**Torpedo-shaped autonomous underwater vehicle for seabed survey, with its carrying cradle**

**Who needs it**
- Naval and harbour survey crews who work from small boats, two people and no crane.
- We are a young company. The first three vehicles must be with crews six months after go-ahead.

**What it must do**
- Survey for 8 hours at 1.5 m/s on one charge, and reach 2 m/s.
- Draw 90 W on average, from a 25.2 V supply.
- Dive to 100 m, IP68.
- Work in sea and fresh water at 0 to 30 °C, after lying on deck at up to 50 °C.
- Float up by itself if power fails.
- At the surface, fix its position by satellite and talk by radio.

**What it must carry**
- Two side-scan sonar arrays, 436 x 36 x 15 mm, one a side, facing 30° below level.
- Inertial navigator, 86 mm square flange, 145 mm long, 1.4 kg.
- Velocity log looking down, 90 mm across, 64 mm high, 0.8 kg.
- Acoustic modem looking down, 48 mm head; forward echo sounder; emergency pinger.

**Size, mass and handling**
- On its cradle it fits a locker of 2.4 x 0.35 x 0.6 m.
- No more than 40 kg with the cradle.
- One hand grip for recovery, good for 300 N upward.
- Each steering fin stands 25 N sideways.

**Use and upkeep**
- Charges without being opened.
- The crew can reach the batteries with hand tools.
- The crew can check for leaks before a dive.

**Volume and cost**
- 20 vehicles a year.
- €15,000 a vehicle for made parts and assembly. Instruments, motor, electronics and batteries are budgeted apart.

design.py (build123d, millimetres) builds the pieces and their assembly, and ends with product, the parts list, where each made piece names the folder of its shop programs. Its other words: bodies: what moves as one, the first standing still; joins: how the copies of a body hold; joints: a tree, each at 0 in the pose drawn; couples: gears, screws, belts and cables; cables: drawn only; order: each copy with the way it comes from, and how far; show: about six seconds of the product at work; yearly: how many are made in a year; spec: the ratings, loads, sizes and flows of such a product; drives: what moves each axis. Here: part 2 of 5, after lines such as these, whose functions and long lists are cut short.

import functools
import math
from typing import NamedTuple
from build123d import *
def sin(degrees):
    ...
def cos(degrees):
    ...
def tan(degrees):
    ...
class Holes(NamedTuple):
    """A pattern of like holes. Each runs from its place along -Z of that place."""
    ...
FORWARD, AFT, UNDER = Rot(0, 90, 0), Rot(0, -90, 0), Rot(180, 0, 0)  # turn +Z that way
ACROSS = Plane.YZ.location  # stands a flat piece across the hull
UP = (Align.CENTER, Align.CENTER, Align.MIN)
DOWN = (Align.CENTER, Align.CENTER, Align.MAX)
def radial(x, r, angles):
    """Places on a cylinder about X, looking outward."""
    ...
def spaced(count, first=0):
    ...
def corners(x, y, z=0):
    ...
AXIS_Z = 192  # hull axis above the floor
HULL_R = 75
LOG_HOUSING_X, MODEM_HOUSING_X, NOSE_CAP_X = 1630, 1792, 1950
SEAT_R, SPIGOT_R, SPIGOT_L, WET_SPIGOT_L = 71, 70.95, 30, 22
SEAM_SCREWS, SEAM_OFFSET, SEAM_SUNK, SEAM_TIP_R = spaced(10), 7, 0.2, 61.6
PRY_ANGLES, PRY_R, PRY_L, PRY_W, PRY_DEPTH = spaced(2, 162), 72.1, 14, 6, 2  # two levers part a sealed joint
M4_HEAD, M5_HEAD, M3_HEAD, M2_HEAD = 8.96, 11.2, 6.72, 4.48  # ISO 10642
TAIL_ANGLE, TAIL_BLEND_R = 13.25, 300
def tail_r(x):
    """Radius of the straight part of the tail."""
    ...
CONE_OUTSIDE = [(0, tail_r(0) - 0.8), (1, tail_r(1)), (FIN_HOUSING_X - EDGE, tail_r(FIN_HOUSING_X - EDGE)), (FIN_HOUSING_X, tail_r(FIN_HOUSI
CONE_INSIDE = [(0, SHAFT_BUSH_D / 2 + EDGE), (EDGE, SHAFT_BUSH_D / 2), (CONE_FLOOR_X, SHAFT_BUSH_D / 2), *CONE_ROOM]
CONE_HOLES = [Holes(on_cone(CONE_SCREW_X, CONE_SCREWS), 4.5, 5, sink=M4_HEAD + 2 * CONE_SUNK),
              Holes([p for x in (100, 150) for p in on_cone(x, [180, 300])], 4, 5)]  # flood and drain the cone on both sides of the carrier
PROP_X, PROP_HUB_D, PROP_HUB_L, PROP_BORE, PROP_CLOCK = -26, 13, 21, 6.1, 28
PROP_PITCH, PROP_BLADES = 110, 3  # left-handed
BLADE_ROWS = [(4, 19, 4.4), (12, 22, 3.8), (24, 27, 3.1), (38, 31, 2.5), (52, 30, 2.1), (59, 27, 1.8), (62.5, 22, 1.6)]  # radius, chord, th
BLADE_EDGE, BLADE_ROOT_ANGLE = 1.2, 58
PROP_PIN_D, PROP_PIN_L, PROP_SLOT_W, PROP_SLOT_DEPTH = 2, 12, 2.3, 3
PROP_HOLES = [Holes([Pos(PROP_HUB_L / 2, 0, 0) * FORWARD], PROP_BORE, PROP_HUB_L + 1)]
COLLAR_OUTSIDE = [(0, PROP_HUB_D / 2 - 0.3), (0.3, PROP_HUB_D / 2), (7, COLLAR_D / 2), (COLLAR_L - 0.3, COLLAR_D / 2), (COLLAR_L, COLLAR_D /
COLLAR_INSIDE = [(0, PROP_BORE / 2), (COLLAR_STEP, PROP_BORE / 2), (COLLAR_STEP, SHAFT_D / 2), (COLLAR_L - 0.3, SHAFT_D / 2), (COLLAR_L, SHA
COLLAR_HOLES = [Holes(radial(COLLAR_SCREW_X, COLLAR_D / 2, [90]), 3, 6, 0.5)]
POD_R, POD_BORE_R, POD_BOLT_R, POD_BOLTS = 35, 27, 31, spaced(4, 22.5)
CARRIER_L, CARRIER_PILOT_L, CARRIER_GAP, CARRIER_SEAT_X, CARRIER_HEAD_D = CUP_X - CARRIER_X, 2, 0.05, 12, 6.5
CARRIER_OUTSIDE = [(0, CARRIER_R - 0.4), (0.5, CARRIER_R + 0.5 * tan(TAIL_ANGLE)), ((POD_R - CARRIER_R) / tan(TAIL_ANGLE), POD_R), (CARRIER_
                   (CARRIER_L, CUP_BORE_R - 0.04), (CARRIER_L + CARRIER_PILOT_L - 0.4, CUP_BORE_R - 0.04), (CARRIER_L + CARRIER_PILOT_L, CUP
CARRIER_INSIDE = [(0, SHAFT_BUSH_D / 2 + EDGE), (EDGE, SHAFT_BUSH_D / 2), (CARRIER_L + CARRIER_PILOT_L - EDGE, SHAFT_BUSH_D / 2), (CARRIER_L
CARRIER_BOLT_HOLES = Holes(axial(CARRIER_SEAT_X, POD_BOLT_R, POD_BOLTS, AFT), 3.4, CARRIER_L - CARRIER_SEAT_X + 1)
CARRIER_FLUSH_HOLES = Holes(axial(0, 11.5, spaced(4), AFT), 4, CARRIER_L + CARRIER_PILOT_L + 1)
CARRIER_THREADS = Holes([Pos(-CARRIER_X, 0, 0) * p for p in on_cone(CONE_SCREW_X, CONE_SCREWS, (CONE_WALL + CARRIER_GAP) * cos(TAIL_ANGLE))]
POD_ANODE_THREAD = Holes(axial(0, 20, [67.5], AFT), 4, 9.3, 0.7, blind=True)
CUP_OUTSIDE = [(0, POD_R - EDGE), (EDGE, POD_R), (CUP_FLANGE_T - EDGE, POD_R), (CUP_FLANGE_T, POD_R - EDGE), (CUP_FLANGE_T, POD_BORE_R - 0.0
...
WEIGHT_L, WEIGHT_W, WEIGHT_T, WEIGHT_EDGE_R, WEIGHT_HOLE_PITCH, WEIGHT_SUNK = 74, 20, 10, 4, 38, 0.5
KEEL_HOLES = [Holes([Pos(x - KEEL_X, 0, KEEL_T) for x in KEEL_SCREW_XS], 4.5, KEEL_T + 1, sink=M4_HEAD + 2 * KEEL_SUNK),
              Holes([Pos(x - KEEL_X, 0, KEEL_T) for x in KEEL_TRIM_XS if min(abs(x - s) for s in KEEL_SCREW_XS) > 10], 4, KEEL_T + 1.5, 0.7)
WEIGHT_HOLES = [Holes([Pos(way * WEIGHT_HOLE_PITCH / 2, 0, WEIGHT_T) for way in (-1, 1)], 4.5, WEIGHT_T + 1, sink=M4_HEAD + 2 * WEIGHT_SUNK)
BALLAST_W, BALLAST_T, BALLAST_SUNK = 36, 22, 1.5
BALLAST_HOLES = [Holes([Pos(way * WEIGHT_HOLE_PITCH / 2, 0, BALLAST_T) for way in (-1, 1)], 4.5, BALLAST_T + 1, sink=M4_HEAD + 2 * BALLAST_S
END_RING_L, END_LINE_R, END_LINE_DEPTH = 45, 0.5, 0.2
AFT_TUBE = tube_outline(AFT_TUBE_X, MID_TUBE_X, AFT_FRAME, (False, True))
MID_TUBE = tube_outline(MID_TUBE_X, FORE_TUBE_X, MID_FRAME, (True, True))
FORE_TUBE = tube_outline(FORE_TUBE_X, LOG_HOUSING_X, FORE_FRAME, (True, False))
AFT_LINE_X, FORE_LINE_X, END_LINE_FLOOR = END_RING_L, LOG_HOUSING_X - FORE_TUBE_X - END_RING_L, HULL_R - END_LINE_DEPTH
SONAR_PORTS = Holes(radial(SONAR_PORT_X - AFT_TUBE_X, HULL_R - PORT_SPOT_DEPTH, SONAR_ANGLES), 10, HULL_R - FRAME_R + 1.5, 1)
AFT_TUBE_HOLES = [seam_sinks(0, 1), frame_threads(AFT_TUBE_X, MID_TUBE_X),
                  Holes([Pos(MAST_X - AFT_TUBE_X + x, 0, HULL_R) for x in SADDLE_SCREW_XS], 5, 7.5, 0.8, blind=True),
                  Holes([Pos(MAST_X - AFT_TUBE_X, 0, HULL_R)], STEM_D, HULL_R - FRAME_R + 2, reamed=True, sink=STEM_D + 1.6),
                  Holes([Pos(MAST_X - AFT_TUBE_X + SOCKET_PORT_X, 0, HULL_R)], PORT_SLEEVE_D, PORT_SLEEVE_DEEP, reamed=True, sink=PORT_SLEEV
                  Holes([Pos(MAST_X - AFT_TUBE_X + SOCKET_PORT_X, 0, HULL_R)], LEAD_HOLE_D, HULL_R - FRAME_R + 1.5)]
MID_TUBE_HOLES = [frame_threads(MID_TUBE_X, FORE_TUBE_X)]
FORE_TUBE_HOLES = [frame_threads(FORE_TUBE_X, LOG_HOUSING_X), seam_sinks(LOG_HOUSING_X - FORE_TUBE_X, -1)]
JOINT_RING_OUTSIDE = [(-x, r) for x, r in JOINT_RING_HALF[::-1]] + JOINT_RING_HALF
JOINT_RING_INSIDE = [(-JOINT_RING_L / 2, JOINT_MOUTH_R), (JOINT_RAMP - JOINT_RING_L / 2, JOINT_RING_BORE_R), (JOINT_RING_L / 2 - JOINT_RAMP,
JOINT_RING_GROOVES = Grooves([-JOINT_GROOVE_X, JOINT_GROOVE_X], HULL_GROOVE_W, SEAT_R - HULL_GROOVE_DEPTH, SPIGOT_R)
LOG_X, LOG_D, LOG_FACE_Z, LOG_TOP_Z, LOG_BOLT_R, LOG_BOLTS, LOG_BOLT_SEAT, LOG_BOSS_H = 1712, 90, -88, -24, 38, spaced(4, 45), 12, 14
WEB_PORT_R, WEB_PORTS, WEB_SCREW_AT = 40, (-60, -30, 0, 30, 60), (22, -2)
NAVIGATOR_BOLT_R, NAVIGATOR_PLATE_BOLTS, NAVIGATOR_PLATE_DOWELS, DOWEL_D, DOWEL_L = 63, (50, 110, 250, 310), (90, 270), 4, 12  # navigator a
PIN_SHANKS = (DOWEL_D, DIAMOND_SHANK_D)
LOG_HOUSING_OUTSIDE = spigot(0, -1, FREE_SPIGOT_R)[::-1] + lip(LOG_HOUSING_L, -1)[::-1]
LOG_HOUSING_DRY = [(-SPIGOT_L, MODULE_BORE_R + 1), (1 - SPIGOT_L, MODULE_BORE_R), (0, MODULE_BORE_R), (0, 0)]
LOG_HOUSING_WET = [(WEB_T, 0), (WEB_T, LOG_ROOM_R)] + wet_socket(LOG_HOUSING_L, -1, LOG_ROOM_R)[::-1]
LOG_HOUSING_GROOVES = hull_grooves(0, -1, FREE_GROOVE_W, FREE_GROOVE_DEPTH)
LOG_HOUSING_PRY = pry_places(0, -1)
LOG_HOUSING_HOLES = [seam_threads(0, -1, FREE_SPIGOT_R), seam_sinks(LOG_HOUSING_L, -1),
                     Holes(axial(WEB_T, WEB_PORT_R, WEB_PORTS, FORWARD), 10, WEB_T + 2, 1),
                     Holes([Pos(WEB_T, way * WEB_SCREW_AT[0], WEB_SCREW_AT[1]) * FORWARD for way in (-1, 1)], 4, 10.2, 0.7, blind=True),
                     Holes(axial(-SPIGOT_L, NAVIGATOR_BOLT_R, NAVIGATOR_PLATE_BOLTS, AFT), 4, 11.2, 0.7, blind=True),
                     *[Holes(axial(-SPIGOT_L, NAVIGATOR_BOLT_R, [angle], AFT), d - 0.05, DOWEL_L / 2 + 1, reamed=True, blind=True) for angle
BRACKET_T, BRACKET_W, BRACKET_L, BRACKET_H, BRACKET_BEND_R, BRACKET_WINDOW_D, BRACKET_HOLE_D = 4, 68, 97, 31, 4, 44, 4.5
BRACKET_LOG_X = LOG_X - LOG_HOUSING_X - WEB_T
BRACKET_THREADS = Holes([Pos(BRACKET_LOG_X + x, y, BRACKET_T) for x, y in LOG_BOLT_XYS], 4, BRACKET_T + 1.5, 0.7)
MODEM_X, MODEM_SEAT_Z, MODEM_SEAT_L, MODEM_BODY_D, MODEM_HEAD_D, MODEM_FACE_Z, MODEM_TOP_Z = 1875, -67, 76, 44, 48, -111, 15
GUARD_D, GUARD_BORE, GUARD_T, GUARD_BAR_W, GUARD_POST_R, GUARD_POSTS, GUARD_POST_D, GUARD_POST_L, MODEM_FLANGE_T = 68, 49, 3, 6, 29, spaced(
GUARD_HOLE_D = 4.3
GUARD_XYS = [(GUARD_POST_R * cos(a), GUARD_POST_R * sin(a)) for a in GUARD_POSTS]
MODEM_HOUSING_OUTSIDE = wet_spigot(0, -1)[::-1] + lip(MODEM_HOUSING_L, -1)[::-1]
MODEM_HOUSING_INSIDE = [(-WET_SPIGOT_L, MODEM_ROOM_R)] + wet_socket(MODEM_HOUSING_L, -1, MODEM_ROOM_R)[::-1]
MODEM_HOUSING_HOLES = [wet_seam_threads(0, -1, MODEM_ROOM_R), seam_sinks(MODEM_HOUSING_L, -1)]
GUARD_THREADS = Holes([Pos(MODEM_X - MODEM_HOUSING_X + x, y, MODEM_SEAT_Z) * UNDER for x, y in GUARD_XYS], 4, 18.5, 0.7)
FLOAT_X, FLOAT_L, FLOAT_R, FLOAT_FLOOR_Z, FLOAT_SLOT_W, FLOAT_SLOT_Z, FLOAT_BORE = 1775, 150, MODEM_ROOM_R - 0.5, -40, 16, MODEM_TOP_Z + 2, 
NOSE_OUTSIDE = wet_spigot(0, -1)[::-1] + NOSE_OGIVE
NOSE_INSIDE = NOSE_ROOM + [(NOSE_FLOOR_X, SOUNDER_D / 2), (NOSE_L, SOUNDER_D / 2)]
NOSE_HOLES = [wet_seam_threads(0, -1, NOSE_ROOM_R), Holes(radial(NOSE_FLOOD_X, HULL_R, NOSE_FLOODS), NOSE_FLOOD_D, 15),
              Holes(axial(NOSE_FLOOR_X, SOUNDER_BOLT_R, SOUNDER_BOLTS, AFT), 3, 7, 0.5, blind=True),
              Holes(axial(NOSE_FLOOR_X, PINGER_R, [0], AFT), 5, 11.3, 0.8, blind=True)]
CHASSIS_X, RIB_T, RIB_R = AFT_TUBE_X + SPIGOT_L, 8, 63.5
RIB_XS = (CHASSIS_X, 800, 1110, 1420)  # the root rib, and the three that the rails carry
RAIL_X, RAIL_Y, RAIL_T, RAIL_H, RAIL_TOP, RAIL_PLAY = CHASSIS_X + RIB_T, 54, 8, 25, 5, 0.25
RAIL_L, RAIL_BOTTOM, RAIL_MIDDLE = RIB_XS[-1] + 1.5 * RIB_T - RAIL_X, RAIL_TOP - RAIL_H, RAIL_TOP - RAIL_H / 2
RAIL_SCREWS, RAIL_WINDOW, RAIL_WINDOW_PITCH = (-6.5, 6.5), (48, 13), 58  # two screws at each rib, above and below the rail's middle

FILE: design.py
BAY_XS = [(a + RIB_T + b) / 2 for a, b in zip(RIB_XS, RIB_XS[1:])]
RIB_WINDOW_W, RIB_BAR, RIB_WINDOW_TOP, RIB_WINDOW_BOTTOM, RIB_SIDE_HOLE, RIB_FLOOR_Z = 56, 8, 52, -38, (46, 20, 16), -49.5
RIB_GAP_W, RIB_PASS_Y, RIB_PASS_H = 24, 42, 18  # the leads that hang from the hull pass here while it slides on
RUNNER_Y, RUNNER_W, RUNNER_H, RUNNER_TIP, RUNNER_SCREW_X, RUNNER_SUNK = 22, 10, 8, 60, 4.5, 0.3  # the chassis slides and rests on two acetal runners
RUNNER_L = RIB_XS[-1] + 3 * RIB_T - CHASSIS_X
RUNNER_HOLES = Holes([Pos(x - CHASSIS_X + RUNNER_SCREW_X, 0, -RUNNER_H) * UNDER for x in RIB_XS], 3.4, RUNNER_H + 1, sink=M3_HEAD + 2 * RUNNER_SUNK)
RUNNER_THREADS = Holes([Pos(way * RUNNER_Y, RIB_FLOOR_Z, RUNNER_SCREW_X) * Rot(90, 0, 0) for way in (-1, 1)], 3, 7.5, 0.5, blind=True)
RIB_HOLES = [Holes([Pos(way * (RAIL_Y - RAIL_T / 2), RAIL_MIDDLE + z, RIB_T / 2) * Rot(0, way * 90, 0) for way in (-1, 1) for z in RAIL_SCREWS], 4, 13.2, 0.7, blind=True), RUNNER_THREADS]
LOOM_THREAD, LOOM_STUD_L, LOOM_AF, LOOM_HEX_L, LOOM_NOSE_L, LOOM_PLUG_L, HULL_SOCKET_Z, NOSE_SOCKET_Z = 16, 8, 19, 3, 7, 24, 34, 46
ROOT_WINDOW_AT, ROOT_WINDOW = (20.5, 24), (17, 32)
ROOT_RIB_HOLES = [Holes([Pos(way * RAIL_Y, RAIL_MIDDLE + z, 0) * UNDER for way in (-1, 1) for z in RAIL_SCREWS], 4.5, RIB_T + 1, sink=M4_HEAD + 2 * SEAM_SUNK),
                  Holes([Pos(CHASSIS_BOLT_R * cos(a), CHASSIS_BOLT_R * sin(a), RIB_T) for a in CHASSIS_BOLTS], 4, RIB_T + 1, 0.7),
                  Holes([Pos(0, HULL_SOCKET_Z, RIB_T)], LOOM_THREAD, RIB_T + 1, 1), RUNNER_THREADS]
DECK_L, DECK_W, DECK_T, DECK_WINDOW, SITE_X = 232, 120, 3, (70, 62), 57
CARD_L, CARD_W, CARD_HOLE_AT, CARD_STANDOFF = 96, 90, (43, 40), 6
CARD_Z = RAIL_TOP + DECK_T + CARD_STANDOFF
DECK_STUDS = [Pos(way * SITE_X, 0, DECK_T) * p for way in (-1, 1) for p in corners(*CARD_HOLE_AT)]
DECK_THREADS = Holes(DECK_STUDS, 3, DECK_T + 1, 0.5)
PACK_L, PACK_W, PACK_H, PACK_Z = 208, 76, 40, -47  # three rows of seven 18650 cells, four beside each other under three, with the protection board at one end
TRAY_T, TRAY_BEND_R, TRAY_INSIDE_W, TRAY_FLOOR_W, HANGER_W, HANGER_X, STRAP_X, STRAP_W = 1.5, 1.5, 78, 68, 24, 88, 45, 20
TRAY_TAB_X, TRAY_TAB_W, TRAY_TAB_H = PACK_L / 2 + TRAY_BEND_R, 30, 12  # tabs hold the pack fore and aft
RAIL_HOLES = [Holes([Pos(x + RIB_T / 2 - RAIL_X, y, RAIL_T) for x in RIB_XS[1:] for y in RAIL_SCREWS], 4.5, RAIL_T + 1, sink=M4_HEAD),
              Holes([Pos(0, y, RAIL_T / 2) * AFT for y in RAIL_SCREWS], 4, 13.4, 0.7, blind=True),
              Holes([Pos(bay + way * HANGER_X - RAIL_X, edge * RAIL_H / 2, RAIL_T / 2) * Rot(-edge * 90, 0, 0) for bay in BAY_XS for way in (-1, 1) for edge in (-1, 1)], 3, (RAIL_H - RAIL_WINDOW[1]) / 2 + 1, 0.5)]
NAVIGATOR_FLANGE, NAVIGATOR_FLANGE_T, NAVIGATOR_SIZE, NAVIGATOR_L, NAVIGATOR_SOCKET, NAVIGATOR_Z = 86, 10, 78, 145, (24, 12), -9
NAVIGATOR_SCREWS, DOWEL_Y = [(52 * cos(a), 52 * sin(a)) for a in spaced(4, 45)], 25
NAVIGATOR_PLATE_R, NAVIGATOR_PLATE_T, NAVIGATOR_WINDOW, DRAIN_Y, DRAIN_W, DRAIN_Z, PROBE_LEAD_AT = 69.5, 6, (36, 62), 21, 6, -47, (-49, 6)
NAVIGATOR_PLATE_X = LOG_HOUSING_X - SPIGOT_L - NAVIGATOR_PLATE_T
NAVIGATOR_PLATE_HOLES = [Holes([Pos(x, NAVIGATOR_Z + y, NAVIGATOR_PLATE_T) for x, y in NAVIGATOR_SCREWS], 4.5, NAVIGATOR_PLATE_T + 1, sink=M4_HEAD + 2 * SEAM_SUNK),
                         *[Holes([Pos(way * DOWEL_Y, NAVIGATOR_Z, NAVIGATOR_PLATE_T)], d - 0.02, NAVIGATOR_PLATE_T + 1, reamed=True) for way, d in zip((-1, 1), PIN_SHANKS)],
                         *[Holes([Pos(-NAVIGATOR_BOLT_R * sin(a), NAVIGATOR_BOLT_R * cos(a), NAVIGATOR_PLATE_T) for a in angles], d, NAVIGATOR_PLATE_T + 1, reamed=reamed)
                           for angles, d, reamed in ((NAVIGATOR_PLATE_BOLTS, 4.5, False), (NAVIGATOR_PLATE_DOWELS, DOWEL_D + 0.02, True))],
                         Holes([Pos(0, NOSE_SOCKET_Z, NAVIGATOR_PLATE_T)], LOOM_THREAD, NAVIGATOR_PLATE_T + 1, 1),
                         Holes([Pos(x, PROBE_Z + y, NAVIGATOR_PLATE_T) for x, y in PROBE_HOLES], 3, NAVIGATOR_PLATE_T + 1, 0.5),
                         Holes([Pos(*PROBE_LEAD_AT, 0) * UNDER], LEAD_BUSH_D, NAVIGATOR_PLATE_T + 1, sink=LEAD_BUSH_D + 0.6)]
POWER_BOARD_L = 2 * SITE_X + CARD_L
TAIL_BOARD, TAIL_BOARD_BORE, TAIL_STANDOFFS = (90, 62), 10, (15, 25)
SERVO_BOARD_X = SERVO_PLATE_X + SERVO_PLATE_T + TAIL_STANDOFFS[0]
MOTOR_BOARD_X = SERVO_BOARD_X + BOARD_T + TAIL_STANDOFFS[1]
POWER_PLUGS = {"pack 1": (95, 19.5), "pack 2": (95, -0.5), "pack 3": (95, -20.5), "charge": (84, 37), "tail": (4, 22), "payload": (-30, 37), "main": (-84, 37), "radio": (-46, 37), "sonar": (-62, 37),
               "link": (36, -38), "aft leak": (-86, -38), "on loop": (28, 37), "lamps": (80, -38)}
HEAVY_PLUGS, HEAVY_PITCH = ("pack 1", "pack 2", "pack 3", "tail", "supply", "phases"), 5.08  # rated 16 A
MOTOR_PLUGS = {"supply": (39, 4), "phases": (14.5, 23), "hall": (-20, 24), "link": (-39, 0), "jumper": (-20, -24)}
SERVO_PLUGS = {"upper rudder": (0, 12), "starboard elevator": (-12, 0), "lower rudder": (0, -12), "port elevator": (12, 0), "jumper": (-20, -24), "leak": (4, -25)}
LAMP_PLUGS = {"helix": (-6, -14), "lamps": (4.3, -21), "stub": (14, -14)}

# ---------------------------------------------------------------- cradle; heights from the hull's axis
CRADLE_XS, CRADLE_T, FOOT_H, FOOT_Y = (402, 1356), 25, 10, 142  # outer faces of its ends
CRADLE_W, CRADLE_LEG_W, CRADLE_ARCH_Z, CRADLE_ARCH_CHAMFER = 312, 28, -146, 12
CRADLE_NOTCH_W, CRADLE_NOTCH_Z, CRADLE_SEAT_Y, CRADLE_VALLEY = 24, -100, 38, (68, -112, 12)
NOTCH_LEAD_IN = (4, 7)  # leads the keel into the notch
PAD_D, PAD_T, PAD_STEM_D, PAD_STEM_L, PAD_ANGLE = 12, 2, 5, 10, 24  # rubber pads keep the hull from sliding
CRADLE_SEAT_R = HULL_R + PAD_T
HAND_HOLE, HAND_HOLE_R = [(-121, -94), (-104, -119), (-124, -120)], 7  # centres of its round corners
PROFILE_Y, PROFILE_Z, PROFILE_TILT, PROFILE_SIZE, PROFILE_SUNK = 131, -62, 30, 20, 19
SLOT_W, SLOT_LIP, SLOT_INNER_W, SLOT_DEPTH, PROFILE_BORE = 6.2, 1.6, 11, 6, 4.2  # 20 series, slot 6
HORN_TOP, HORN_Y, HORN_SCREW_DEPTH, SIDE_SCREW_SEAT, SIDE_SCREW_WELL_D = 29.5, 132, 14, 20.5, 9.5  # HORN_TOP and the seat: from the rail's middle
PROFILE_X = CRADLE_XS[0] + CRADLE_T - PROFILE_SUNK
PROFILE_L = CRADLE_XS[1] - CRADLE_T + PROFILE_SUNK - PROFILE_X
CRADLE_FOOT_Z = FOOT_H - AXIS_Z
SPARE_WEIGHT_XS = (780, 855)  # clear of the aft strap
WEBBING_W, WEBBING_T, STRAP_LOOP_XS, STRAP_LOOP_SIZE, STRAP_LOOP_R = 28, 2, (456, 1294), 29.8, 10
STRAP_BIGHT = [(12, 0), (18, -10), (-14, -32), (-60, -52), (-134, -61), (-204, -51), (-249, -26), (-260, -4), (-219, -6), (-134, -21), (-70, -26), (-26, -14)]  # from under the fore loop; the aft strap is the same, turned about


def profile_frame(way):
    """A cradle rail in the coordinates of an end plate: X across, Y up, Z through the plate."""
    return Pos(way * PROFILE_Y, PROFILE_Z, 0) * Rot(0, 0, -way * PROFILE_TILT)


HORN_SCREWS = [profile_frame(way) * Pos(0, HORN_TOP, HORN_SCREW_DEPTH) * Rot(-90, 0, 0) for way in (-1, 1)]
SIDE_SCREWS = [profile_frame(way) * Pos(way * SIDE_SCREW_SEAT, 0, HORN_SCREW_DEPTH) * Rot(0, way * 90, 0) for way in (-1, 1)]
FOOT_PLACES = [Pos(way * FOOT_Y, CRADLE_FOOT_Z, CRADLE_T / 2) * Rot(90, 0, 0) for way in (-1, 1)]
PAD_PLACES = [Rot(0, 0, way * PAD_ANGLE) * Pos(0, -CRADLE_SEAT_R, CRADLE_T / 2) * Rot(-90, 0, 0) for way in (-1, 1)]
SIDE_SCREW_HOLES = Holes(SIDE_SCREWS, 5.5, SIDE_SCREW_SEAT - PROFILE_SIZE / 2 + 1)
CRADLE_HOLES = [Holes(HORN_SCREWS, 5.5, HORN_TOP - PROFILE_SIZE / 2 + 1, sink=M5_HEAD),
                Holes(FOOT_PLACES, 4, 14.5, 0.7, blind=True),
                Holes(PAD_PLACES, PAD_STEM_D, PAD_STEM_L + 1, blind=True)]


# ================================================================ features that many pieces share
def half_section(outside, inside=()):
    """The half section of a turned piece: its outside from aft to fore, closed by its inside or by the axis."""
    points = list(outside) + (list(inside)[::-1] or [(outside[-1][0], 0), (outside[0][0], 0)])
    with BuildSketch() as section:
        with BuildLine():
            for a, b in zip(points, points[1:] + points[:1]):
                if len(b) > 2:
                    RadiusArc(a[:2], b[:2], b[2])
                elif a[:2] != b[:2]:
                    Line(a[:2], b[:2])
        make_face()
    return section.sketch


def groove_section(grooves):
    with BuildSketch() as section:
        with Locations(*[(x, grooves.floor) for x in grooves.middles]):
            Rectangle(grooves.width, grooves.rim - grooves.floor + 0.5, align=(Align.CENTER, Align.MIN))
    return section.sketch


def hole_shape(holes):
    """What one hole takes away, with its countersink and, under a blind thread, the tap drill's hole."""
    r, core, proud = holes.d / 2, (holes.d - holes.pitch) / 2, 1.5
    mouth = [(holes.sink / 2 + proud, proud), (r, r - holes.sink / 2)] if holes.sink else [(r, proud)]
    floor = [(r, -holes.depth), (core, -holes.depth), (core, -holes.drilled)] if holes.blind and holes.pitch else [(r, -holes.depth)]
    with BuildPart() as hole:
        with BuildSketch(Plane.XZ):
            Polygon((0, proud), *mouth, *floor, (0, -holes.drilled - (core / tan(59) if holes.blind else 0)), align=None)
        revolve(axis=Axis.Z)
    return hole.part


def drill(*patterns):
    for holes in patterns:
        shape = hole_shape(holes)
        with Locations(*holes.places):
            add(shape, mode=Mode.SUBTRACT)


def pry_notch():
    with BuildSketch() as notch:
        SlotOverall(PRY_L, PRY_W, rotation=90)
    return notch.sketch


def notch_shoulder(places):
    for place in places:
        extrude(place * pry_notch(), -PRY_DEPTH, mode=Mode.SUBTRACT)


def gear_outline(teeth, first=0):
    """Involute teeth, 20 degree pressure angle; one tooth points at the angle first."""
    pitch = MODULE * teeth / 2
    base, root, tip = pitch * cos(20), pitch - 1.25 * MODULE, pitch + MODULE
    involute = lambda r: math.degrees(math.sqrt(max(r / base, 1) ** 2 - 1) - math.acos(min(base / r, 1)))
    half = lambda r: math.degrees((math.pi * MODULE / 2 - BACKLASH) / 2 / pitch) + involute(pitch) - involute(r)
    with BuildSketch() as outline:
        with BuildLine():
            for middle in spaced(teeth, first):
                at = lambda r, way, turn=0: (r * cos(middle + turn + way * half(r)), r * sin(middle + turn + way * half(r)))
                for way in (-1, 1):
                    Line(at(root, way), at(base, way))
                    ThreePointArc(at(base, way), at(pitch, way), at(tip, way))
                RadiusArc(at(tip, -1), at(tip, 1), -tip)
                RadiusArc(at(root, 1), at(root, -1, 360 / teeth), -root)
        make_face()
    return outline.sketch


def lozenge(aft, fore, width, corner):
    with BuildSketch() as outline:
        with Locations(((aft + fore) / 2, 0)):
            RectangleRounded(fore - aft, width, corner)
    return outline.sketch


# ================================================================ propeller drive
def blade_angle(radius):
    return min(math.degrees(math.atan2(PROP_PITCH, 2 * math.pi * radius)), BLADE_ROOT_ANGLE)


def blade_section(radius, chord, thickness):
    """A lens-shaped section with blunt edges, set at the pitch angle, in (X, Y)."""
    x, y, rise = chord / 2 * sin(blade_angle(radius)), chord / 2 * cos(blade_angle(radius)), BLADE_EDGE / 2 / cos(blade_angle(radius))
    back = (thickness / 2 * cos(blade_angle(radius)), -thickness / 2 * sin(blade_angle(radius)))
    with BuildSketch() as section:
        with BuildLine():
            ThreePointArc((-x + rise, -y), back, (x + rise, y))
            Line((x + rise, y), (x - rise, y))
            ThreePointArc((x - rise, y), (-back[0], -back[1]), (-x - rise, -y))
            Line((-x - rise, -y), (-x + rise, -y))
        make_face()
    return section.sketch


@functools.cache
def propeller_blade():
    with BuildPart() as blade:
        loft([Pos(0, 0, row[0]) * blade_section(*row) for row in BLADE_ROWS])
    return blade.part


@functools.cache
def propeller_casting():
    with BuildPart() as casting:
        Cylinder(PROP_HUB_D / 2, PROP_HUB_L, rotation=(0, 90, 0))
        with Locations(*radial(0, 0, spaced(PROP_BLADES))):
            add(propeller_blade())
        with Locations((PROP_HUB_L / 2, 0, 0)):
            Box(2 * PROP_SLOT_DEPTH, PROP_SLOT_W, PROP_HUB_D + 0.4, mode=Mode.SUBTRACT)  # takes the drive pin
    return casting.part


def make_propeller():
    with BuildPart() as propeller:
        add(propeller_casting())
        drill(*PROP_HOLES)
    return propeller.part


def make_propeller_collar():
    with BuildPart() as collar:
        revolve(half_section(COLLAR_OUTSIDE, COLLAR_INSIDE), Axis.X)
        drill(*COLLAR_HOLES)
    return collar.part


def make_propeller_shaft():
    with BuildPart() as shaft:
        revolve(half_section(SHAFT_OUTSIDE), Axis.X)
        drill(*SHAFT_HOLES)
    return shaft.part


def make_tail_cone():
    with BuildPart() as cone:
        revolve(half_section(CONE_OUTSIDE, CONE_INSIDE), Axis.X)
        drill(*CONE_HOLES)
    return cone.part


def make_bush_carrier():
    with BuildPart() as carrier:
        revolve(half_section(CARRIER_OUTSIDE, CARRIER_INSIDE), Axis.X)
        with Locations(*CARRIER_BOLT_HOLES.places):
            Cylinder(CARRIER_HEAD_D / 2, CARRIER_L, align=UP, mode=Mode.SUBTRACT)
            with Locations((POD_R - POD_BOLT_R, 0)):
                Box(2 * (POD_R - POD_BOLT_R), CARRIER_HEAD_D, CARRIER_L, align=UP, mode=Mode.SUBTRACT)  # each screw head lies in an open slot
        drill(CARRIER_BOLT_HOLES, CARRIER_FLUSH_HOLES, CARRIER_THREADS, POD_ANODE_THREAD)
    return carrier.part


def make_barrier_cup():
    with BuildPart() as cup:
        revolve(half_section(CUP_OUTSIDE, CUP_INSIDE), Axis.X)
        revolve(groove_section(CUP_GROOVE), Axis.X, mode=Mode.SUBTRACT)
        drill(*CUP_HOLES)
    return cup.part


def make_wet_rotor():
    with BuildPart() as rotor:
        revolve(half_section(WET_ROTOR_OUTSIDE), Axis.X)
        revolve(groove_section(WET_ROTOR_GROOVE), Axis.X, mode=Mode.SUBTRACT)
        with BuildSketch(Plane.YZ.offset(MAGNET_X - WET_ROTOR_X)):  # a flat for each magnet
            Circle(CAN_BORE_R)
            RegularPolygon(WET_ROTOR_AF / 2, POLES, major_radius=False, rotation=180 / POLES, mode=Mode.SUBTRACT)
        extrude(amount=WET_ROTOR_L, mode=Mode.SUBTRACT)
        drill(WET_ROTOR_BORE, WET_ROTOR_PIN_HOLE)
    return rotor.part


def make_rotor_can():
    with BuildPart() as can:
        revolve(half_section(CAN_OUTSIDE, CAN_INSIDE), Axis.X)
    return can.part


def bell_pocket():
    """A flat for each magnet."""
    with BuildSketch() as pocket:
        RegularPolygon(BELL_AF / 2, POLES, major_radius=False, rotation=180 / POLES)
        fillet(pocket.vertices(), BELL_CORNER)
    return pocket.sketch


def make_rotor_bell():
    with BuildPart() as bell:
        revolve(half_section(BELL_OUTSIDE, BELL_AFT_BORE + BELL_FORE_BORE), Axis.X)
        extrude(ACROSS * bell_pocket(), BELL_POCKET, mode=Mode.SUBTRACT)
    return bell.part


def make_bearing_spacer():
    with BuildPart() as spacer:
        Cylinder(SPACER_D / 2, SPACER_L, align=UP)
        Hole(SPACER_BORE / 2)
    return spacer.part


def make_motor_pod():
    with BuildPart() as pod:
        revolve(half_section(POD_OUTSIDE, POD_INSIDE), Axis.X)
        revolve(groove_section(POD_GROOVES), Axis.X, mode=Mode.SUBTRACT)
        drill(*POD_HOLES)
    return pod.part


def make_motor_cap():
    with BuildPart() as cap:
        revolve(half_section(MOTOR_CAP_OUTSIDE), Axis.X)
        drill(*MOTOR_CAP_HOLES)
    return cap.part


# ================================================================ fins and tail
def fin_section(trailing, leading):
    chord, stations = leading - trailing, (0.02, 0.08, 0.18, 0.3, 0.5, 0.75, 1)
    half = lambda s: 5 * FIN_THICKNESS * chord * (0.2969 * s**0.5 - 0.126 * s - 0.3516 * s**2 + 0.2843 * s**3 - 0.1036 * s**4) + s * FIN_TRAILING_T / 2
    side = [(leading - s * chord, half(s)) for s in stations]
    with BuildSketch() as section:
        with BuildLine():
            Spline(*side[::-1], (leading, 0), *[(x, -y) for x, y in side])
            Line((trailing, -side[-1][1]), side[-1])
        make_face()
    return section.sketch

def make_fin():
    """About its shaft, from the face that bears on the bush."""
    root_z = lambda x: tail_r(FIN_X + x) + FIN_ROOT_GAP - FIN_FOOT_Z
    span, low = FIN_TIP_Z - FIN_FOOT_Z, root_z(FIN_ROOT[0]) - 1
    edges = [tip + (root - tip) * (span - low) / (span - root_z(root)) for root, tip in zip(FIN_ROOT, FIN_TIP)]
    screw = Pos(0, -FIN_SCREW_Y, FIN_SCREW_Z - FIN_FOOT_Z) * Rot(90, 0, 0)
    with BuildPart() as fin:
        loft([Pos(0, 0, low) * fin_section(*edges), Pos(0, 0, span) * fin_section(*FIN_TIP)])
        split(bisect_by=Plane(Pos(0, 0, root_z(0)) * Rot(0, -TAIL_ANGLE, 0)))  # the root follows the cone
        Cylinder(FIN_BOSS_D / 2, root_z(FIN_BOSS_D / 2) + 1, align=UP)
        Cylinder((FIN_SHAFT_D + FIN_SHAFT_PLAY) / 2, FOLLOWER_Z + FIN_SHAFT_L + 0.5 - FIN_FOOT_Z, align=UP, mode=Mode.SUBTRACT)
        with Locations(screw):
            CounterSinkHole(1.7, M3_HEAD / 2, 3 * FIN_SCREW_Y, 90)
    return fin.part


def make_fin_shaft():
    with BuildPart() as shaft:
        revolve(half_section(FIN_SHAFT_OUTSIDE), Axis.X)
        with Locations((0, 0, FIN_SHAFT_D / 2 - FIN_FLAT_DEPTH)):
            Box(2 * FIN_FLAT_L, FIN_SHAFT_D, FIN_SHAFT_D, align=UP, mode=Mode.SUBTRACT)  # for the follower's set screw
            with Locations((FIN_FLAT_L, 0, FIN_FLAT_RUN_OUT_R)):
                Cylinder(FIN_FLAT_RUN_OUT_R, FIN_SHAFT_D, rotation=(90, 0, 0), mode=Mode.SUBTRACT)
        drill(*FIN_SHAFT_HOLES)
    return shaft.part


def make_fin_gland():
    with BuildPart() as gland:
        revolve(half_section(GLAND_OUTSIDE, GLAND_INSIDE), Axis.X)
        revolve(groove_section(GLAND_RELIEF), Axis.X, mode=Mode.SUBTRACT)
        drill(*GLAND_HOLES)
    return gland.part


def make_fin_bush():
    with BuildPart() as bush:
        revolve(half_section(FIN_BUSH_OUTSIDE, FIN_BUSH_INSIDE), Axis.X)
    return bush.part


def make_follower_gear():
    with BuildPart() as gear:
        Cylinder(FOLLOWER_HUB_D / 2, FOLLOWER_HUB_L, align=UP)
        extrude(Pos(0, 0, FOLLOWER_HUB_L) * gear_outline(FOLLOWER_TEETH), FOLLOWER_W, dir=(0, 0, 1))
        split(bisect_by=Plane.YZ.offset(-FOLLOWER_BACK))  # no teeth where the leader never comes
        Hole(FIN_SHAFT_D / 2)
        drill(*FOLLOWER_HOLES)
    return gear.part


def make_leader_gear():
    with BuildPart() as gear:
        extrude(gear_outline(LEADER_TEETH, 180 / LEADER_TEETH), LEADER_W, dir=(0, 0, 1))
        Hole(LEADER_BORE / 2)
        drill(*LEADER_HOLES)
    return gear.part


def make_servo_holder():
    length, nose = SERVO_PLATE_X - HOLDER_X, SERVO_X - HOLDER_X
    with BuildPart() as holder:
        with BuildSketch(Plane.YZ):
            Rectangle(HOLDER_ARM_W, 2 * SERVO_EAR_Z)
            Rectangle(2 * SERVO_EAR_Z, HOLDER_ARM_W)
        extrude(amount=length)
        with BuildSketch(Plane.YZ.offset(length)):
            Circle(HOLDER_FLANGE_R)
            with PolarLocations(HOLDER_BOLT_R, len(HOLDER_BOLTS), HOLDER_BOLTS[0]):
                Circle(1.7, mode=Mode.SUBTRACT)
        extrude(amount=-HOLDER_FLANGE_T)
        with Locations(*radial(nose - SERVO_NOSE + SERVO_L / 2, 0, FIN_ANGLES[:2])):
            Box(SERVO_L + 0.6, SERVO_W + 0.6, 2 * HOLDER_FLANGE_R, mode=Mode.SUBTRACT)
        with Locations(Pos(length, 0, 0) * AFT):
            Cylinder(HOLDER_BORE_R, length - nose - SERVO_L + SERVO_NOSE, align=UP, mode=Mode.SUBTRACT)  # for the servo leads
        with Locations(*[p for x in SERVO_EARS for p in radial(nose + x, SERVO_EAR_Z, FIN_ANGLES)]):
            Cylinder(0.85, 7, align=DOWN, mode=Mode.SUBTRACT)
    return holder.part


def servo_plate_outline():
    with BuildSketch() as outline:
        Circle(SERVO_PLATE_R)
        Circle(HOLDER_BORE_R, mode=Mode.SUBTRACT)
        with Locations(*[(way * PLATE_CABLE_AT[0], PLATE_CABLE_AT[1] + PLATE_CABLE_D) for way in (-1, 1)]):
            SlotCenterToCenter(2 * PLATE_CABLE_D, PLATE_CABLE_D, rotation=90, mode=Mode.SUBTRACT)  # open, so that the motor's leads are laid in with their plugs on
        fillet(outline.vertices().filter_by(lambda v: v.Y > PLATE_CABLE_AT[1] + 1), 1.5)
    return outline.sketch


SERVO_PLATE_HOLES = [Holes([Pos(r * cos(a), r * sin(a), SERVO_PLATE_T) for r, angles in ((PLATE_BOLT_R, PLATE_BOLTS), (HOLDER_BOLT_R, HOLDER_BOLTS)) for a in angles]
                           + corners(*TAIL_STANDOFF_AT, SERVO_PLATE_T), 3.2, SERVO_PLATE_T + 1),
                     Holes([Pos(x, TAIL_PROBE_Z + y, SERVO_PLATE_T) for x, y in PROBE_HOLES], 3, SERVO_PLATE_T + 1, 0.5)]


def make_servo_plate():
    with BuildPart() as plate:
        extrude(servo_plate_outline(), SERVO_PLATE_T)
        drill(*SERVO_PLATE_HOLES)
    return plate.part


def make_fin_housing():
    inner, outer, depth = GLAND_GROOVE
    with BuildPart() as housing:
        revolve(half_section(FIN_HOUSING_OUTSIDE, FIN_HOUSING_INSIDE), Axis.X)
        revolve(groove_section(FIN_HOUSING_GROOVES), Axis.X, mode=Mode.SUBTRACT)
        with Locations(*FIN_PORTS.places):
            Cylinder(RECESS_D / 2, HULL_R - RECESS_Z, align=UP, mode=Mode.SUBTRACT)
        with BuildSketch(*[Plane(place) for place in FIN_PORTS.places]):
            Circle(outer / 2)
            Circle(inner / 2, mode=Mode.SUBTRACT)
        extrude(amount=-depth, mode=Mode.SUBTRACT)
        notch_shoulder(FIN_HOUSING_PRY)
        drill(FIN_PORTS, *FIN_HOUSING_HOLES)
    return housing.part


def make_tail_barrel():
    with BuildPart() as barrel:
        revolve(half_section(BARREL_OUTSIDE, BARREL_INSIDE), Axis.X)
        revolve(groove_section(BARREL_GROOVES), Axis.X, mode=Mode.SUBTRACT)
        notch_shoulder(BARREL_PRY)
        drill(*BARREL_HOLES)
    return barrel.part


def make_tail_ring():
    with BuildPart() as ring:
        revolve(half_section(TAIL_RING_OUTSIDE, TAIL_RING_INSIDE), Axis.X)
        revolve(groove_section(TAIL_RING_GROOVES), Axis.X, mode=Mode.SUBTRACT)
        notch_shoulder(TAIL_RING_PRY)
        with Locations(*VENT_PORT.places):
            Cylinder(VENT_RECESS_D / 2, HULL_R - VENT_R + 1, align=UP, mode=Mode.SUBTRACT)
        drill(VENT_PORT, *TAIL_RING_HOLES)
    return ring.part


# ================================================================ hull and what it carries
def end_line_section(x):
    with BuildSketch() as section:
        with Locations((x, END_LINE_FLOOR + END_LINE_R)):
            Circle(END_LINE_R)
    return section.sketch


def make_aft_tube():
    with BuildPart() as tube:
        revolve(half_section(*AFT_TUBE), Axis.X)
        revolve(end_line_section(AFT_LINE_X), Axis.X, mode=Mode.SUBTRACT)
        with Locations(*SONAR_PORTS.places):
            Cylinder(PORT_SPOT_D / 2, 2, align=UP, mode=Mode.SUBTRACT)
        drill(SONAR_PORTS, *AFT_TUBE_HOLES)
    return tube.part


def make_mid_tube():
    with BuildPart() as tube:
        revolve(half_section(*MID_TUBE), Axis.X)
        drill(*MID_TUBE_HOLES)
    return tube.part


def make_fore_tube():
    with BuildPart() as tube:
        revolve(half_section(*FORE_TUBE), Axis.X)
        revolve(end_line_section(FORE_LINE_X), Axis.X, mode=Mode.SUBTRACT)
        drill(*FORE_TUBE_HOLES)
    return tube.part


def make_joint_ring():
    with BuildPart() as ring:
        revolve(half_section(JOINT_RING_OUTSIDE, JOINT_RING_INSIDE), Axis.X)
        revolve(groove_section(JOINT_RING_GROOVES), Axis.X, mode=Mode.SUBTRACT)
    return ring.part


def handle_section(inner, outer, width):
    along = Vector(outer[0] - inner[0], 0, outer[1] - inner[1])
    middle = Vector(inner[0], 0, inner[1]) + along / 2
    with BuildSketch(Plane(middle, x_dir=along, z_dir=(-along.Z, 0, along.X))) as section:
        RectangleRounded(along.length, width, min(0.44 * along.length, 0.3 * width))
    return section.sketch


@functools.cache
def saddle_casting(stock=0):
    """stock: left on the socket's face, for grinding."""
    with BuildPart() as casting:
        loft([Pos(0, 0, -3) * lozenge(*SADDLE_FOOT), Pos(0, 0, SADDLE_H) * lozenge(*SADDLE_TOP)])
        fillet(casting.edges().group_by(Axis.Z)[-1], 1.5)
        extrude(Pos(0, 0, SADDLE_H) * lozenge(*SADDLE_LIP), MAST_PLATE_T)
        fillet(casting.edges().group_by(Axis.Z)[-1], 1.5)
        loft([handle_section(*row) for row in HANDLE_ROWS])
        with Locations(Pos(SOCKET_X - stock, 0, SOCKET_Z) * FORWARD):
            Cylinder(SOCKET_BOSS_D / 2, 14 + stock, align=UP)
        with Locations((0, 0, -HULL_R)):
            Cylinder(HULL_R, 400, rotation=(0, 90, 0), mode=Mode.SUBTRACT)
    return casting.part


def make_saddle():
    with BuildPart() as saddle:
        add(saddle_casting())
        drill(*SADDLE_HOLES)
    return saddle.part


def make_port_sleeve():
    with BuildPart() as sleeve:
        revolve(half_section(PORT_SLEEVE_OUTSIDE, PORT_SLEEVE_INSIDE), Axis.X)
        revolve(groove_section(PORT_SLEEVE_GROOVES), Axis.X, mode=Mode.SUBTRACT)
    return sleeve.part


def mast_plate_outline():
    with BuildSketch() as outline:
        add(lozenge(*MAST_PLATE))
        Circle(STEM_D / 2 + 0.15, mode=Mode.SUBTRACT)
        with Locations(*MAST_SCREWS):
            Circle(2.25, mode=Mode.SUBTRACT)
    return outline.sketch


def make_mast_plate():
    with BuildPart() as plate:
        extrude(mast_plate_outline(), MAST_PLATE_T)
        Cylinder(MAST_RECESS_D / 2, STEM_COLLAR_T, align=UP, mode=Mode.SUBTRACT)
    return plate.part


def make_mast_stem():
    with BuildPart() as stem:
        revolve(half_section(STEM_OUTSIDE, STEM_INSIDE), Axis.X)
        revolve(groove_section(STEM_GROOVES), Axis.X, mode=Mode.SUBTRACT)
    return stem.part


def mast_section(z):
    (nose_x, nose_r), (tail_x, tail_radius) = MAST_NOSE, MAST_TAIL
    lean = math.degrees(math.asin((nose_r - tail_radius) / (nose_x - tail_x)))
    nose, tail = [(x - r * sin(lean), r * cos(lean)) for x, r in (MAST_NOSE, MAST_TAIL)]
    with BuildSketch(Plane((-z * tan(MAST_RAKE), 0, z))) as section:
        with BuildLine():
            ThreePointArc((nose[0], -nose[1]), (nose_x + nose_r, 0), nose)
            Line(nose, tail)
            ThreePointArc(tail, (tail_x - tail_radius, 0), (tail[0], -tail[1]))
            Line((tail[0], -tail[1]), (nose[0], -nose[1]))
        make_face()
    return section.sketch


def mast_room():
    """The lamp board's pocket and the channel for its leads."""
    with BuildPart() as room:
        with Locations(MAST_FRAME):
            Box(LAMP_BOARD_W + 1, MAST_POCKET_T, 2 * (LAMP_BOARD_BELOW - MAST_GRIP))
            with Locations((MAST_CHANNEL_U, 0, 0)):
                Cylinder(MAST_CHANNEL_D / 2, (MAST_CAP_Z - MAST_SOCKET_DEPTH) / cos(MAST_RAKE) + 3, align=DOWN)
        split(bisect_by=Plane.XY.offset(MAST_CAP_Z), keep=Keep.BOTTOM)
    return room.part


def cap_room():
    """The board's upper half, the bores of the aerials and the hole for pouring."""
    with BuildPart() as room:
        with Locations(MAST_FRAME):
            Box(LAMP_BOARD_W + 1, MAST_POCKET_T, 2 * (LAMP_BOARD_ABOVE + 0.5))
            for u, d, length in ((HELIX_U, HELIX_D, HELIX_L), (STUB_U, STUB_AERIAL_D, STUB_AERIAL_L)):
                with Locations((u, 0, -10)):
                    Cylinder(d / 2 + 0.15, LAMP_BOARD_ABOVE + length + 10.5, align=UP)
            with Locations((FILL_U, 0, 0)):
                Cylinder(FILL_D / 2, MAST_H, align=UP)
        split(bisect_by=Plane.XY.offset(MAST_CAP_Z))
        split(bisect_by=Plane.XY.offset(MAST_H), keep=Keep.BOTTOM)
    return room.part


def make_mast():
    with BuildPart() as mast:
        loft([mast_section(0), mast_section(MAST_CAP_Z)])
        Cylinder(STEM_D / 2 + 0.1, MAST_SOCKET_DEPTH, align=UP, mode=Mode.SUBTRACT)
        add(mast_room(), mode=Mode.SUBTRACT)
        with Locations(MAST_FRAME * Pos(0, LAMP_BOARD_Y, 0)):
            Box(LAMP_BOARD_W + 1, LAMP_SLOT_T, 2 * LAMP_BOARD_BELOW, mode=Mode.SUBTRACT)  # holds the board's lower edge
    return mast.part


def make_mast_cap():
    """In the mast's coordinates."""
    with BuildPart() as cap:
        loft([mast_section(MAST_CAP_Z), mast_section(MAST_H)])
        fillet(cap.edges().group_by(Axis.Z)[-1], 2)
        add(cap_room(), mode=Mode.SUBTRACT)
    return cap.part


def sonar_outline(grown):
    """The fairing's plan at its outer face, grown by so much all round."""
    with BuildSketch() as outline:
        with Locations((SONAR_L / 2, 0)):
            Rectangle(SONAR_L + 2 * grown, SONAR_W + 2 * grown)
        fillet(outline.vertices().group_by(Axis.X)[-1], SONAR_FORE_R + grown)
        fillet(outline.vertices().group_by(Axis.X)[0], SONAR_AFT_R + grown)
    return outline.sketch


def array_outline(play=0):
    return lozenge(ARRAY_X - SONAR_X + play, ARRAY_X - SONAR_X + ARRAY_L - play, ARRAY_W - 2 * play, ARRAY_CORNER - play)


def sonar_slot():
    """From beyond the fairing's aft end to its screw."""
    with BuildSketch() as slot:
        SlotCenterToCenter(2 * (SONAR_SCREW_XS[0] - SONAR_X), SONAR_SLOT_W)
    return slot.sketch


def make_sonar_fairing():
    with BuildPart() as fairing:
        extrude(Pos(0, 0, -SONAR_DEEP) * sonar_outline((SONAR_H + SONAR_DEEP) * tan(SONAR_SLOPE)), SONAR_H + SONAR_DEEP, taper=SONAR_SLOPE)
        fillet(fairing.edges().group_by(Axis.Z)[-1], SONAR_EDGE_R)
        with Locations((SONAR_L / 2, 0, -HULL_R)):
            Cylinder(HULL_R, 2 * SONAR_L, rotation=(0, 90, 0), mode=Mode.SUBTRACT)
        extrude(Pos(0, 0, SONAR_H) * array_outline(), -ARRAY_T, mode=Mode.SUBTRACT)
        with Locations((SONAR_PORT_X - SONAR_X, 0, 0)):
            Hole(SONAR_WELL_D / 2)
        extrude(Pos(0, 0, SONAR_SEATS[0]) * sonar_slot(), SONAR_H, mode=Mode.SUBTRACT)
        with Locations(*SONAR_HOLES[1].places):
            Cylinder(SONAR_SEAT_D / 2, SONAR_H, align=UP, mode=Mode.SUBTRACT)
        drill(*SONAR_HOLES)
    return fairing.part


def make_keel_rail():
    with BuildPart() as rail:
        Box(KEEL_L, KEEL_W, KEEL_T, align=(Align.MIN, Align.CENTER, Align.MIN))
        drill(*KEEL_HOLES)
    return rail.part


def make_trim_weight():
    with BuildPart() as weight:
        Box(WEIGHT_L, WEIGHT_W, WEIGHT_T, align=UP)
        fillet(weight.edges().filter_by(Axis.X).group_by(Axis.Z)[-1], WEIGHT_EDGE_R)
        drill(*WEIGHT_HOLES)
    return weight.part


def make_ballast_block():
    with BuildPart() as block:
        Box(WEIGHT_L, BALLAST_W, BALLAST_T, align=UP)
        fillet(block.edges().filter_by(Axis.X).group_by(Axis.Z)[-1], WEIGHT_EDGE_R)
        drill(*BALLAST_HOLES)
    return block.part


# ================================================================ nose
def make_log_housing():
    with BuildPart() as housing:
        revolve(half_section(LOG_HOUSING_OUTSIDE, LOG_HOUSING_DRY + LOG_HOUSING_WET), Axis.X)
        revolve(groove_section(LOG_HOUSING_GROOVES), Axis.X, mode=Mode.SUBTRACT)
        with Locations((LOG_X - LOG_HOUSING_X, 0, 0)):
            Cylinder(LOG_D / 2 + 0.5, HULL_R + 1, align=DOWN, mode=Mode.SUBTRACT)
        notch_shoulder(LOG_HOUSING_PRY)
        drill(*LOG_HOUSING_HOLES)
    return housing.part


def make_log_bracket():
    """From the web's face and the log's top."""
    with BuildPart() as bracket:
        with BuildSketch(Plane.XZ) as section:
            Polygon((0, 0), (BRACKET_L, 0), (BRACKET_L, BRACKET_T), (BRACKET_T, BRACKET_T), (BRACKET_T, BRACKET_H), (0, BRACKET_H), align=None)
            fillet(section.vertices().sort_by_distance((BRACKET_T, BRACKET_T))[0], BRACKET_BEND_R)
            fillet(section.vertices().sort_by_distance((0, 0))[0], BRACKET_BEND_R + BRACKET_T)
        extrude(amount=BRACKET_W / 2, both=True)
        with Locations((BRACKET_LOG_X, 0, 0)):
            Hole(BRACKET_WINDOW_D / 2)
        with Locations(*[Pos(0, way * WEB_SCREW_AT[0], WEB_SCREW_AT[1] - LOG_TOP_Z) * FORWARD for way in (-1, 1)]):
            Hole(BRACKET_HOLE_D / 2)
        drill(BRACKET_THREADS)
    return bracket.part


def make_modem_housing():
    with BuildPart() as housing:
        revolve(half_section(MODEM_HOUSING_OUTSIDE, MODEM_HOUSING_INSIDE), Axis.X)
        with Locations((MODEM_X - MODEM_HOUSING_X, 0, MODEM_SEAT_Z)):
            Cylinder(MODEM_SEAT_L / 2, HULL_R, align=DOWN, mode=Mode.SUBTRACT)
            Hole(MODEM_BODY_D / 2 + 0.25, -MODEM_SEAT_Z)
        drill(GUARD_THREADS, *MODEM_HOUSING_HOLES)
    return housing.part


def make_float():
    with BuildPart() as block:
        Cylinder(FLOAT_R, FLOAT_L, rotation=(0, 90, 0), align=UP)
        split(bisect_by=Plane.XY.offset(FLOAT_FLOOR_Z))
        with Locations((0, 0, FLOAT_SLOT_Z)):
            Box(2 * FLOAT_L, FLOAT_SLOT_W, FLOAT_R, align=UP, mode=Mode.SUBTRACT)
        with Locations((MODEM_X - FLOAT_X, 0, FLOAT_SLOT_Z + 1)):
            Cylinder(FLOAT_BORE / 2, 2 * FLOAT_R, align=DOWN, mode=Mode.SUBTRACT)
    return block.part


def hoop_outline():
    with BuildSketch() as outline:
        Circle(GUARD_D / 2)
        Circle(GUARD_BORE / 2, mode=Mode.SUBTRACT)
        with Locations(*GUARD_XYS):
            Circle(GUARD_HOLE_D / 2, mode=Mode.SUBTRACT)
    return outline.sketch


def guard_outline():
    with BuildSketch() as outline:
        add(hoop_outline())
        for angle in GUARD_POSTS[:2]:
            Rectangle(GUARD_BORE + 2, GUARD_BAR_W, rotation=angle)
        fillet(outline.vertices().filter_by(lambda v: math.hypot(v.X, v.Y) < GUARD_BORE / 2 + 0.1 and (abs(v.Y) > 1 or abs(v.X) < GUARD_BAR_W)), 2)
    return outline.sketch


def make_guard_hoop():
    with BuildPart() as hoop:
        extrude(hoop_outline(), GUARD_T)
    return hoop.part


def make_guard_ring():
    with BuildPart() as ring:
        extrude(guard_outline(), GUARD_T)
    return ring.part


def make_guard_post():
    with BuildPart() as post:
        Cylinder(GUARD_POST_D / 2, GUARD_POST_L, align=UP)
        Hole(GUARD_HOLE_D / 2)
    return post.part


def make_nose_cap():
    with BuildPart() as cap:
        revolve(half_section(NOSE_OUTSIDE, NOSE_INSIDE), Axis.X)
        drill(*NOSE_HOLES)
    return cap.part


# ================================================================ chassis and boards
def rib_blank():
    """Flat underneath for the runners, with the window that the pack leads pass."""
    with BuildSketch() as blank:
        Circle(RIB_R)
        split(bisect_by=Plane.XZ.offset(-RIB_FLOOR_Z), keep=Keep.BOTTOM)
        with Locations((0, (RIB_WINDOW_BOTTOM - RIB_BAR) / 2)):
            RectangleRounded(RIB_WINDOW_W, -RIB_BAR - RIB_WINDOW_BOTTOM, 10, mode=Mode.SUBTRACT)
    return blank.sketch

def rib_outline():
    with BuildSketch() as outline:
        add(rib_blank())
        for inner, low, high in ((RAIL_Y - RAIL_T / 2, RAIL_BOTTOM - 1, RAIL_TOP + RAIL_PLAY), (RIB_PASS_Y, RAIL_BOTTOM - RIB_PASS_H, RAIL_BOTTOM)):
            with Locations(*[(way * RIB_R, (low + high) / 2) for way in (-1, 1)]):
                Rectangle(2 * (RIB_R - inner), high - low, mode=Mode.SUBTRACT)
        with Locations((0, (RIB_BAR + RIB_WINDOW_TOP) / 2)):
            RectangleRounded(RIB_WINDOW_W, RIB_WINDOW_TOP - RIB_BAR, 10, mode=Mode.SUBTRACT)
        with Locations(*[(way * RIB_SIDE_HOLE[0], RIB_SIDE_HOLE[1]) for way in (-1, 1)]):
            Circle(RIB_SIDE_HOLE[2] / 2, mode=Mode.SUBTRACT)
        with Locations((0, RIB_R)):
            Rectangle(RIB_GAP_W, RIB_R, mode=Mode.SUBTRACT)
        fillet(outline.vertices().filter_by(lambda v: min(abs(abs(v.X) - edge) for edge in (RIB_GAP_W / 2, RIB_PASS_Y)) < 0.01), 2)
    return outline.sketch


def make_chassis_rib():
    with BuildPart() as rib:
        extrude(rib_outline(), RIB_T, dir=(0, 0, 1))
        drill(*RIB_HOLES)
    return rib.part


def root_rib_outline():
    with BuildSketch() as outline:
        add(rib_blank())
        with Locations(*[(way * ROOT_WINDOW_AT[0], ROOT_WINDOW_AT[1]) for way in (-1, 1)]):
            RectangleRounded(ROOT_WINDOW[0], ROOT_WINDOW[1], 5, mode=Mode.SUBTRACT)
    return outline.sketch


def make_root_rib():
    with BuildPart() as rib:
        extrude(root_rib_outline(), RIB_T, dir=(0, 0, 1))
        drill(*ROOT_RIB_HOLES)
    return rib.part


def rail_outline():
    with BuildSketch() as outline:
        Rectangle(RAIL_L, RAIL_H, align=(Align.MIN, Align.CENTER))
        with Locations(*[(bay - RAIL_X, 0) for bay in BAY_XS]):
            with GridLocations(RAIL_WINDOW_PITCH, 0, 4, 1):
                SlotOverall(RAIL_WINDOW[0], RAIL_WINDOW[1], mode=Mode.SUBTRACT)
    return outline.sketch


def make_chassis_rail():
    """From its inner face; the same rail, turned over, serves the other side."""
    with BuildPart() as rail:
        extrude(rail_outline(), RAIL_T)
        drill(*RAIL_HOLES)
    return rail.part


def make_runner():
    """From the face that lies on the ribs; its fore end is cut like a ski."""
    with BuildPart() as runner:
        with BuildSketch(Plane.XZ):
            Polygon((0, 0), (0, -RUNNER_H), (RUNNER_L - RUNNER_H * tan(RUNNER_TIP), -RUNNER_H), (RUNNER_L, 0), align=None)
        extrude(amount=RUNNER_W / 2, both=True)
        drill(RUNNER_HOLES)
    return runner.part


def navigator_plate_outline():
    with BuildSketch() as outline:
        Circle(NAVIGATOR_PLATE_R)
        RectangleRounded(NAVIGATOR_WINDOW[0], NAVIGATOR_WINDOW[1], 12, mode=Mode.SUBTRACT)
        with Locations(*[(way * DRAIN_Y, -NAVIGATOR_PLATE_R) for way in (-1, 1)]):
            SlotCenterToCenter(2 * (NAVIGATOR_PLATE_R + DRAIN_Z), DRAIN_W, rotation=90, mode=Mode.SUBTRACT)  # a leak at the web drains to the probe
    return outline.sketch


def make_navigator_plate():
    with BuildPart() as plate:
        extrude(navigator_plate_outline(), NAVIGATOR_PLATE_T)
        drill(*NAVIGATOR_PLATE_HOLES)
    return plate.part


def deck_outline():
    with BuildSketch() as outline:
        RectangleRounded(DECK_L, DECK_W, 3)
        with Locations((-SITE_X, 0), (SITE_X, 0)):
            RectangleRounded(DECK_WINDOW[0], DECK_WINDOW[1], 8, mode=Mode.SUBTRACT)
        with Locations(*corners(HANGER_X, RAIL_Y)):
            Circle(1.7, mode=Mode.SUBTRACT)
    return outline.sketch


def make_deck():
    with BuildPart() as deck:
        extrude(deck_outline(), DECK_T)
        drill(DECK_THREADS)
    return deck.part


def make_battery_tray():
    """From the middle of the face on which the pack lies."""
    side, top, reach = TRAY_INSIDE_W / 2, RAIL_BOTTOM - PACK_Z, RAIL_Y + RAIL_T / 2 + 1
    with BuildPart() as tray:
        with BuildSketch(*[Plane.YZ.offset(way * HANGER_X) for way in (-1, 1)]) as hanger:
            Polygon((0, -TRAY_T), (side + TRAY_T, -TRAY_T), (side + TRAY_T, top - TRAY_T), (reach, top - TRAY_T), (reach, top), (side, top), (side, 0), (0, 0), align=None)
            for corner, radius in (((side, 0), 0), ((side + TRAY_T, -TRAY_T), TRAY_T), ((side + TRAY_T, top - TRAY_T), 0), ((side, top), TRAY_T)):
                fillet(hanger.vertices().sort_by_distance(corner)[0], TRAY_BEND_R + radius)
            mirror(about=Plane.YZ)
        extrude(amount=HANGER_W / 2, both=True)
        Box(2 * HANGER_X, TRAY_FLOOR_W, TRAY_T, align=DOWN)
        with BuildSketch(Plane.XZ) as tabs:
            Polygon((0, -TRAY_T), (TRAY_TAB_X + TRAY_T, -TRAY_T), (TRAY_TAB_X + TRAY_T, TRAY_TAB_H), (TRAY_TAB_X, TRAY_TAB_H), (TRAY_TAB_X, 0), (0, 0), align=None)
            for corner, radius in (((TRAY_TAB_X, 0), 0), ((TRAY_TAB_X + TRAY_T, -TRAY_T), TRAY_T)):
                fillet(tabs.vertices().sort_by_distance(corner)[0], TRAY_BEND_R + radius)
            mirror(about=Plane.YZ)
        extrude(amount=TRAY_TAB_W / 2, both=True)
        with Locations(*corners(HANGER_X, RAIL_Y, top)):
            Hole(1.7, 2 * TRAY_T)
    return tray.part


POWER_BOARD_HOLES = [(p.position.X, p.position.Y) for p in DECK_STUDS]
TAIL_BOARD_HOLES = [(p.position.X, p.position.Y) for p in corners(*TAIL_STANDOFF_AT)]
BOARD_HOLE_D, BOARD_CORNER = 3.2, 3


def make_power_board():
    with BuildPart() as board:
        with BuildSketch():
            RectangleRounded(POWER_BOARD_L, CARD_W, BOARD_CORNER)
            with Locations(*POWER_BOARD_HOLES):
                Circle(BOARD_HOLE_D / 2, mode=Mode.SUBTRACT)
        extrude(amount=BOARD_T)
    return board.part


def make_motor_board():
    with BuildPart() as board:
        with BuildSketch():
            RectangleRounded(TAIL_BOARD[0], TAIL_BOARD[1], BOARD_CORNER)
            with Locations(*TAIL_BOARD_HOLES):
                Circle(BOARD_HOLE_D / 2, mode=Mode.SUBTRACT)
        extrude(amount=BOARD_T)
    return board.part


def make_servo_board():
    with BuildPart() as board:
        add(make_motor_board())
        Hole(TAIL_BOARD_BORE / 2)  # for the servo leads
    return board.part


def make_lamp_board():
    with BuildPart() as board:
        Box(LAMP_BOARD_W, LAMP_BOARD_BELOW + LAMP_BOARD_ABOVE, BOARD_T, align=UP)
    return board.part


def make_leak_probe():
    with BuildPart() as board:
        Box(PROBE_W, PROBE_H, PROBE_T, align=UP)
        with Locations(*PROBE_HOLES):
            Hole(BOARD_HOLE_D / 2)
    return board.part
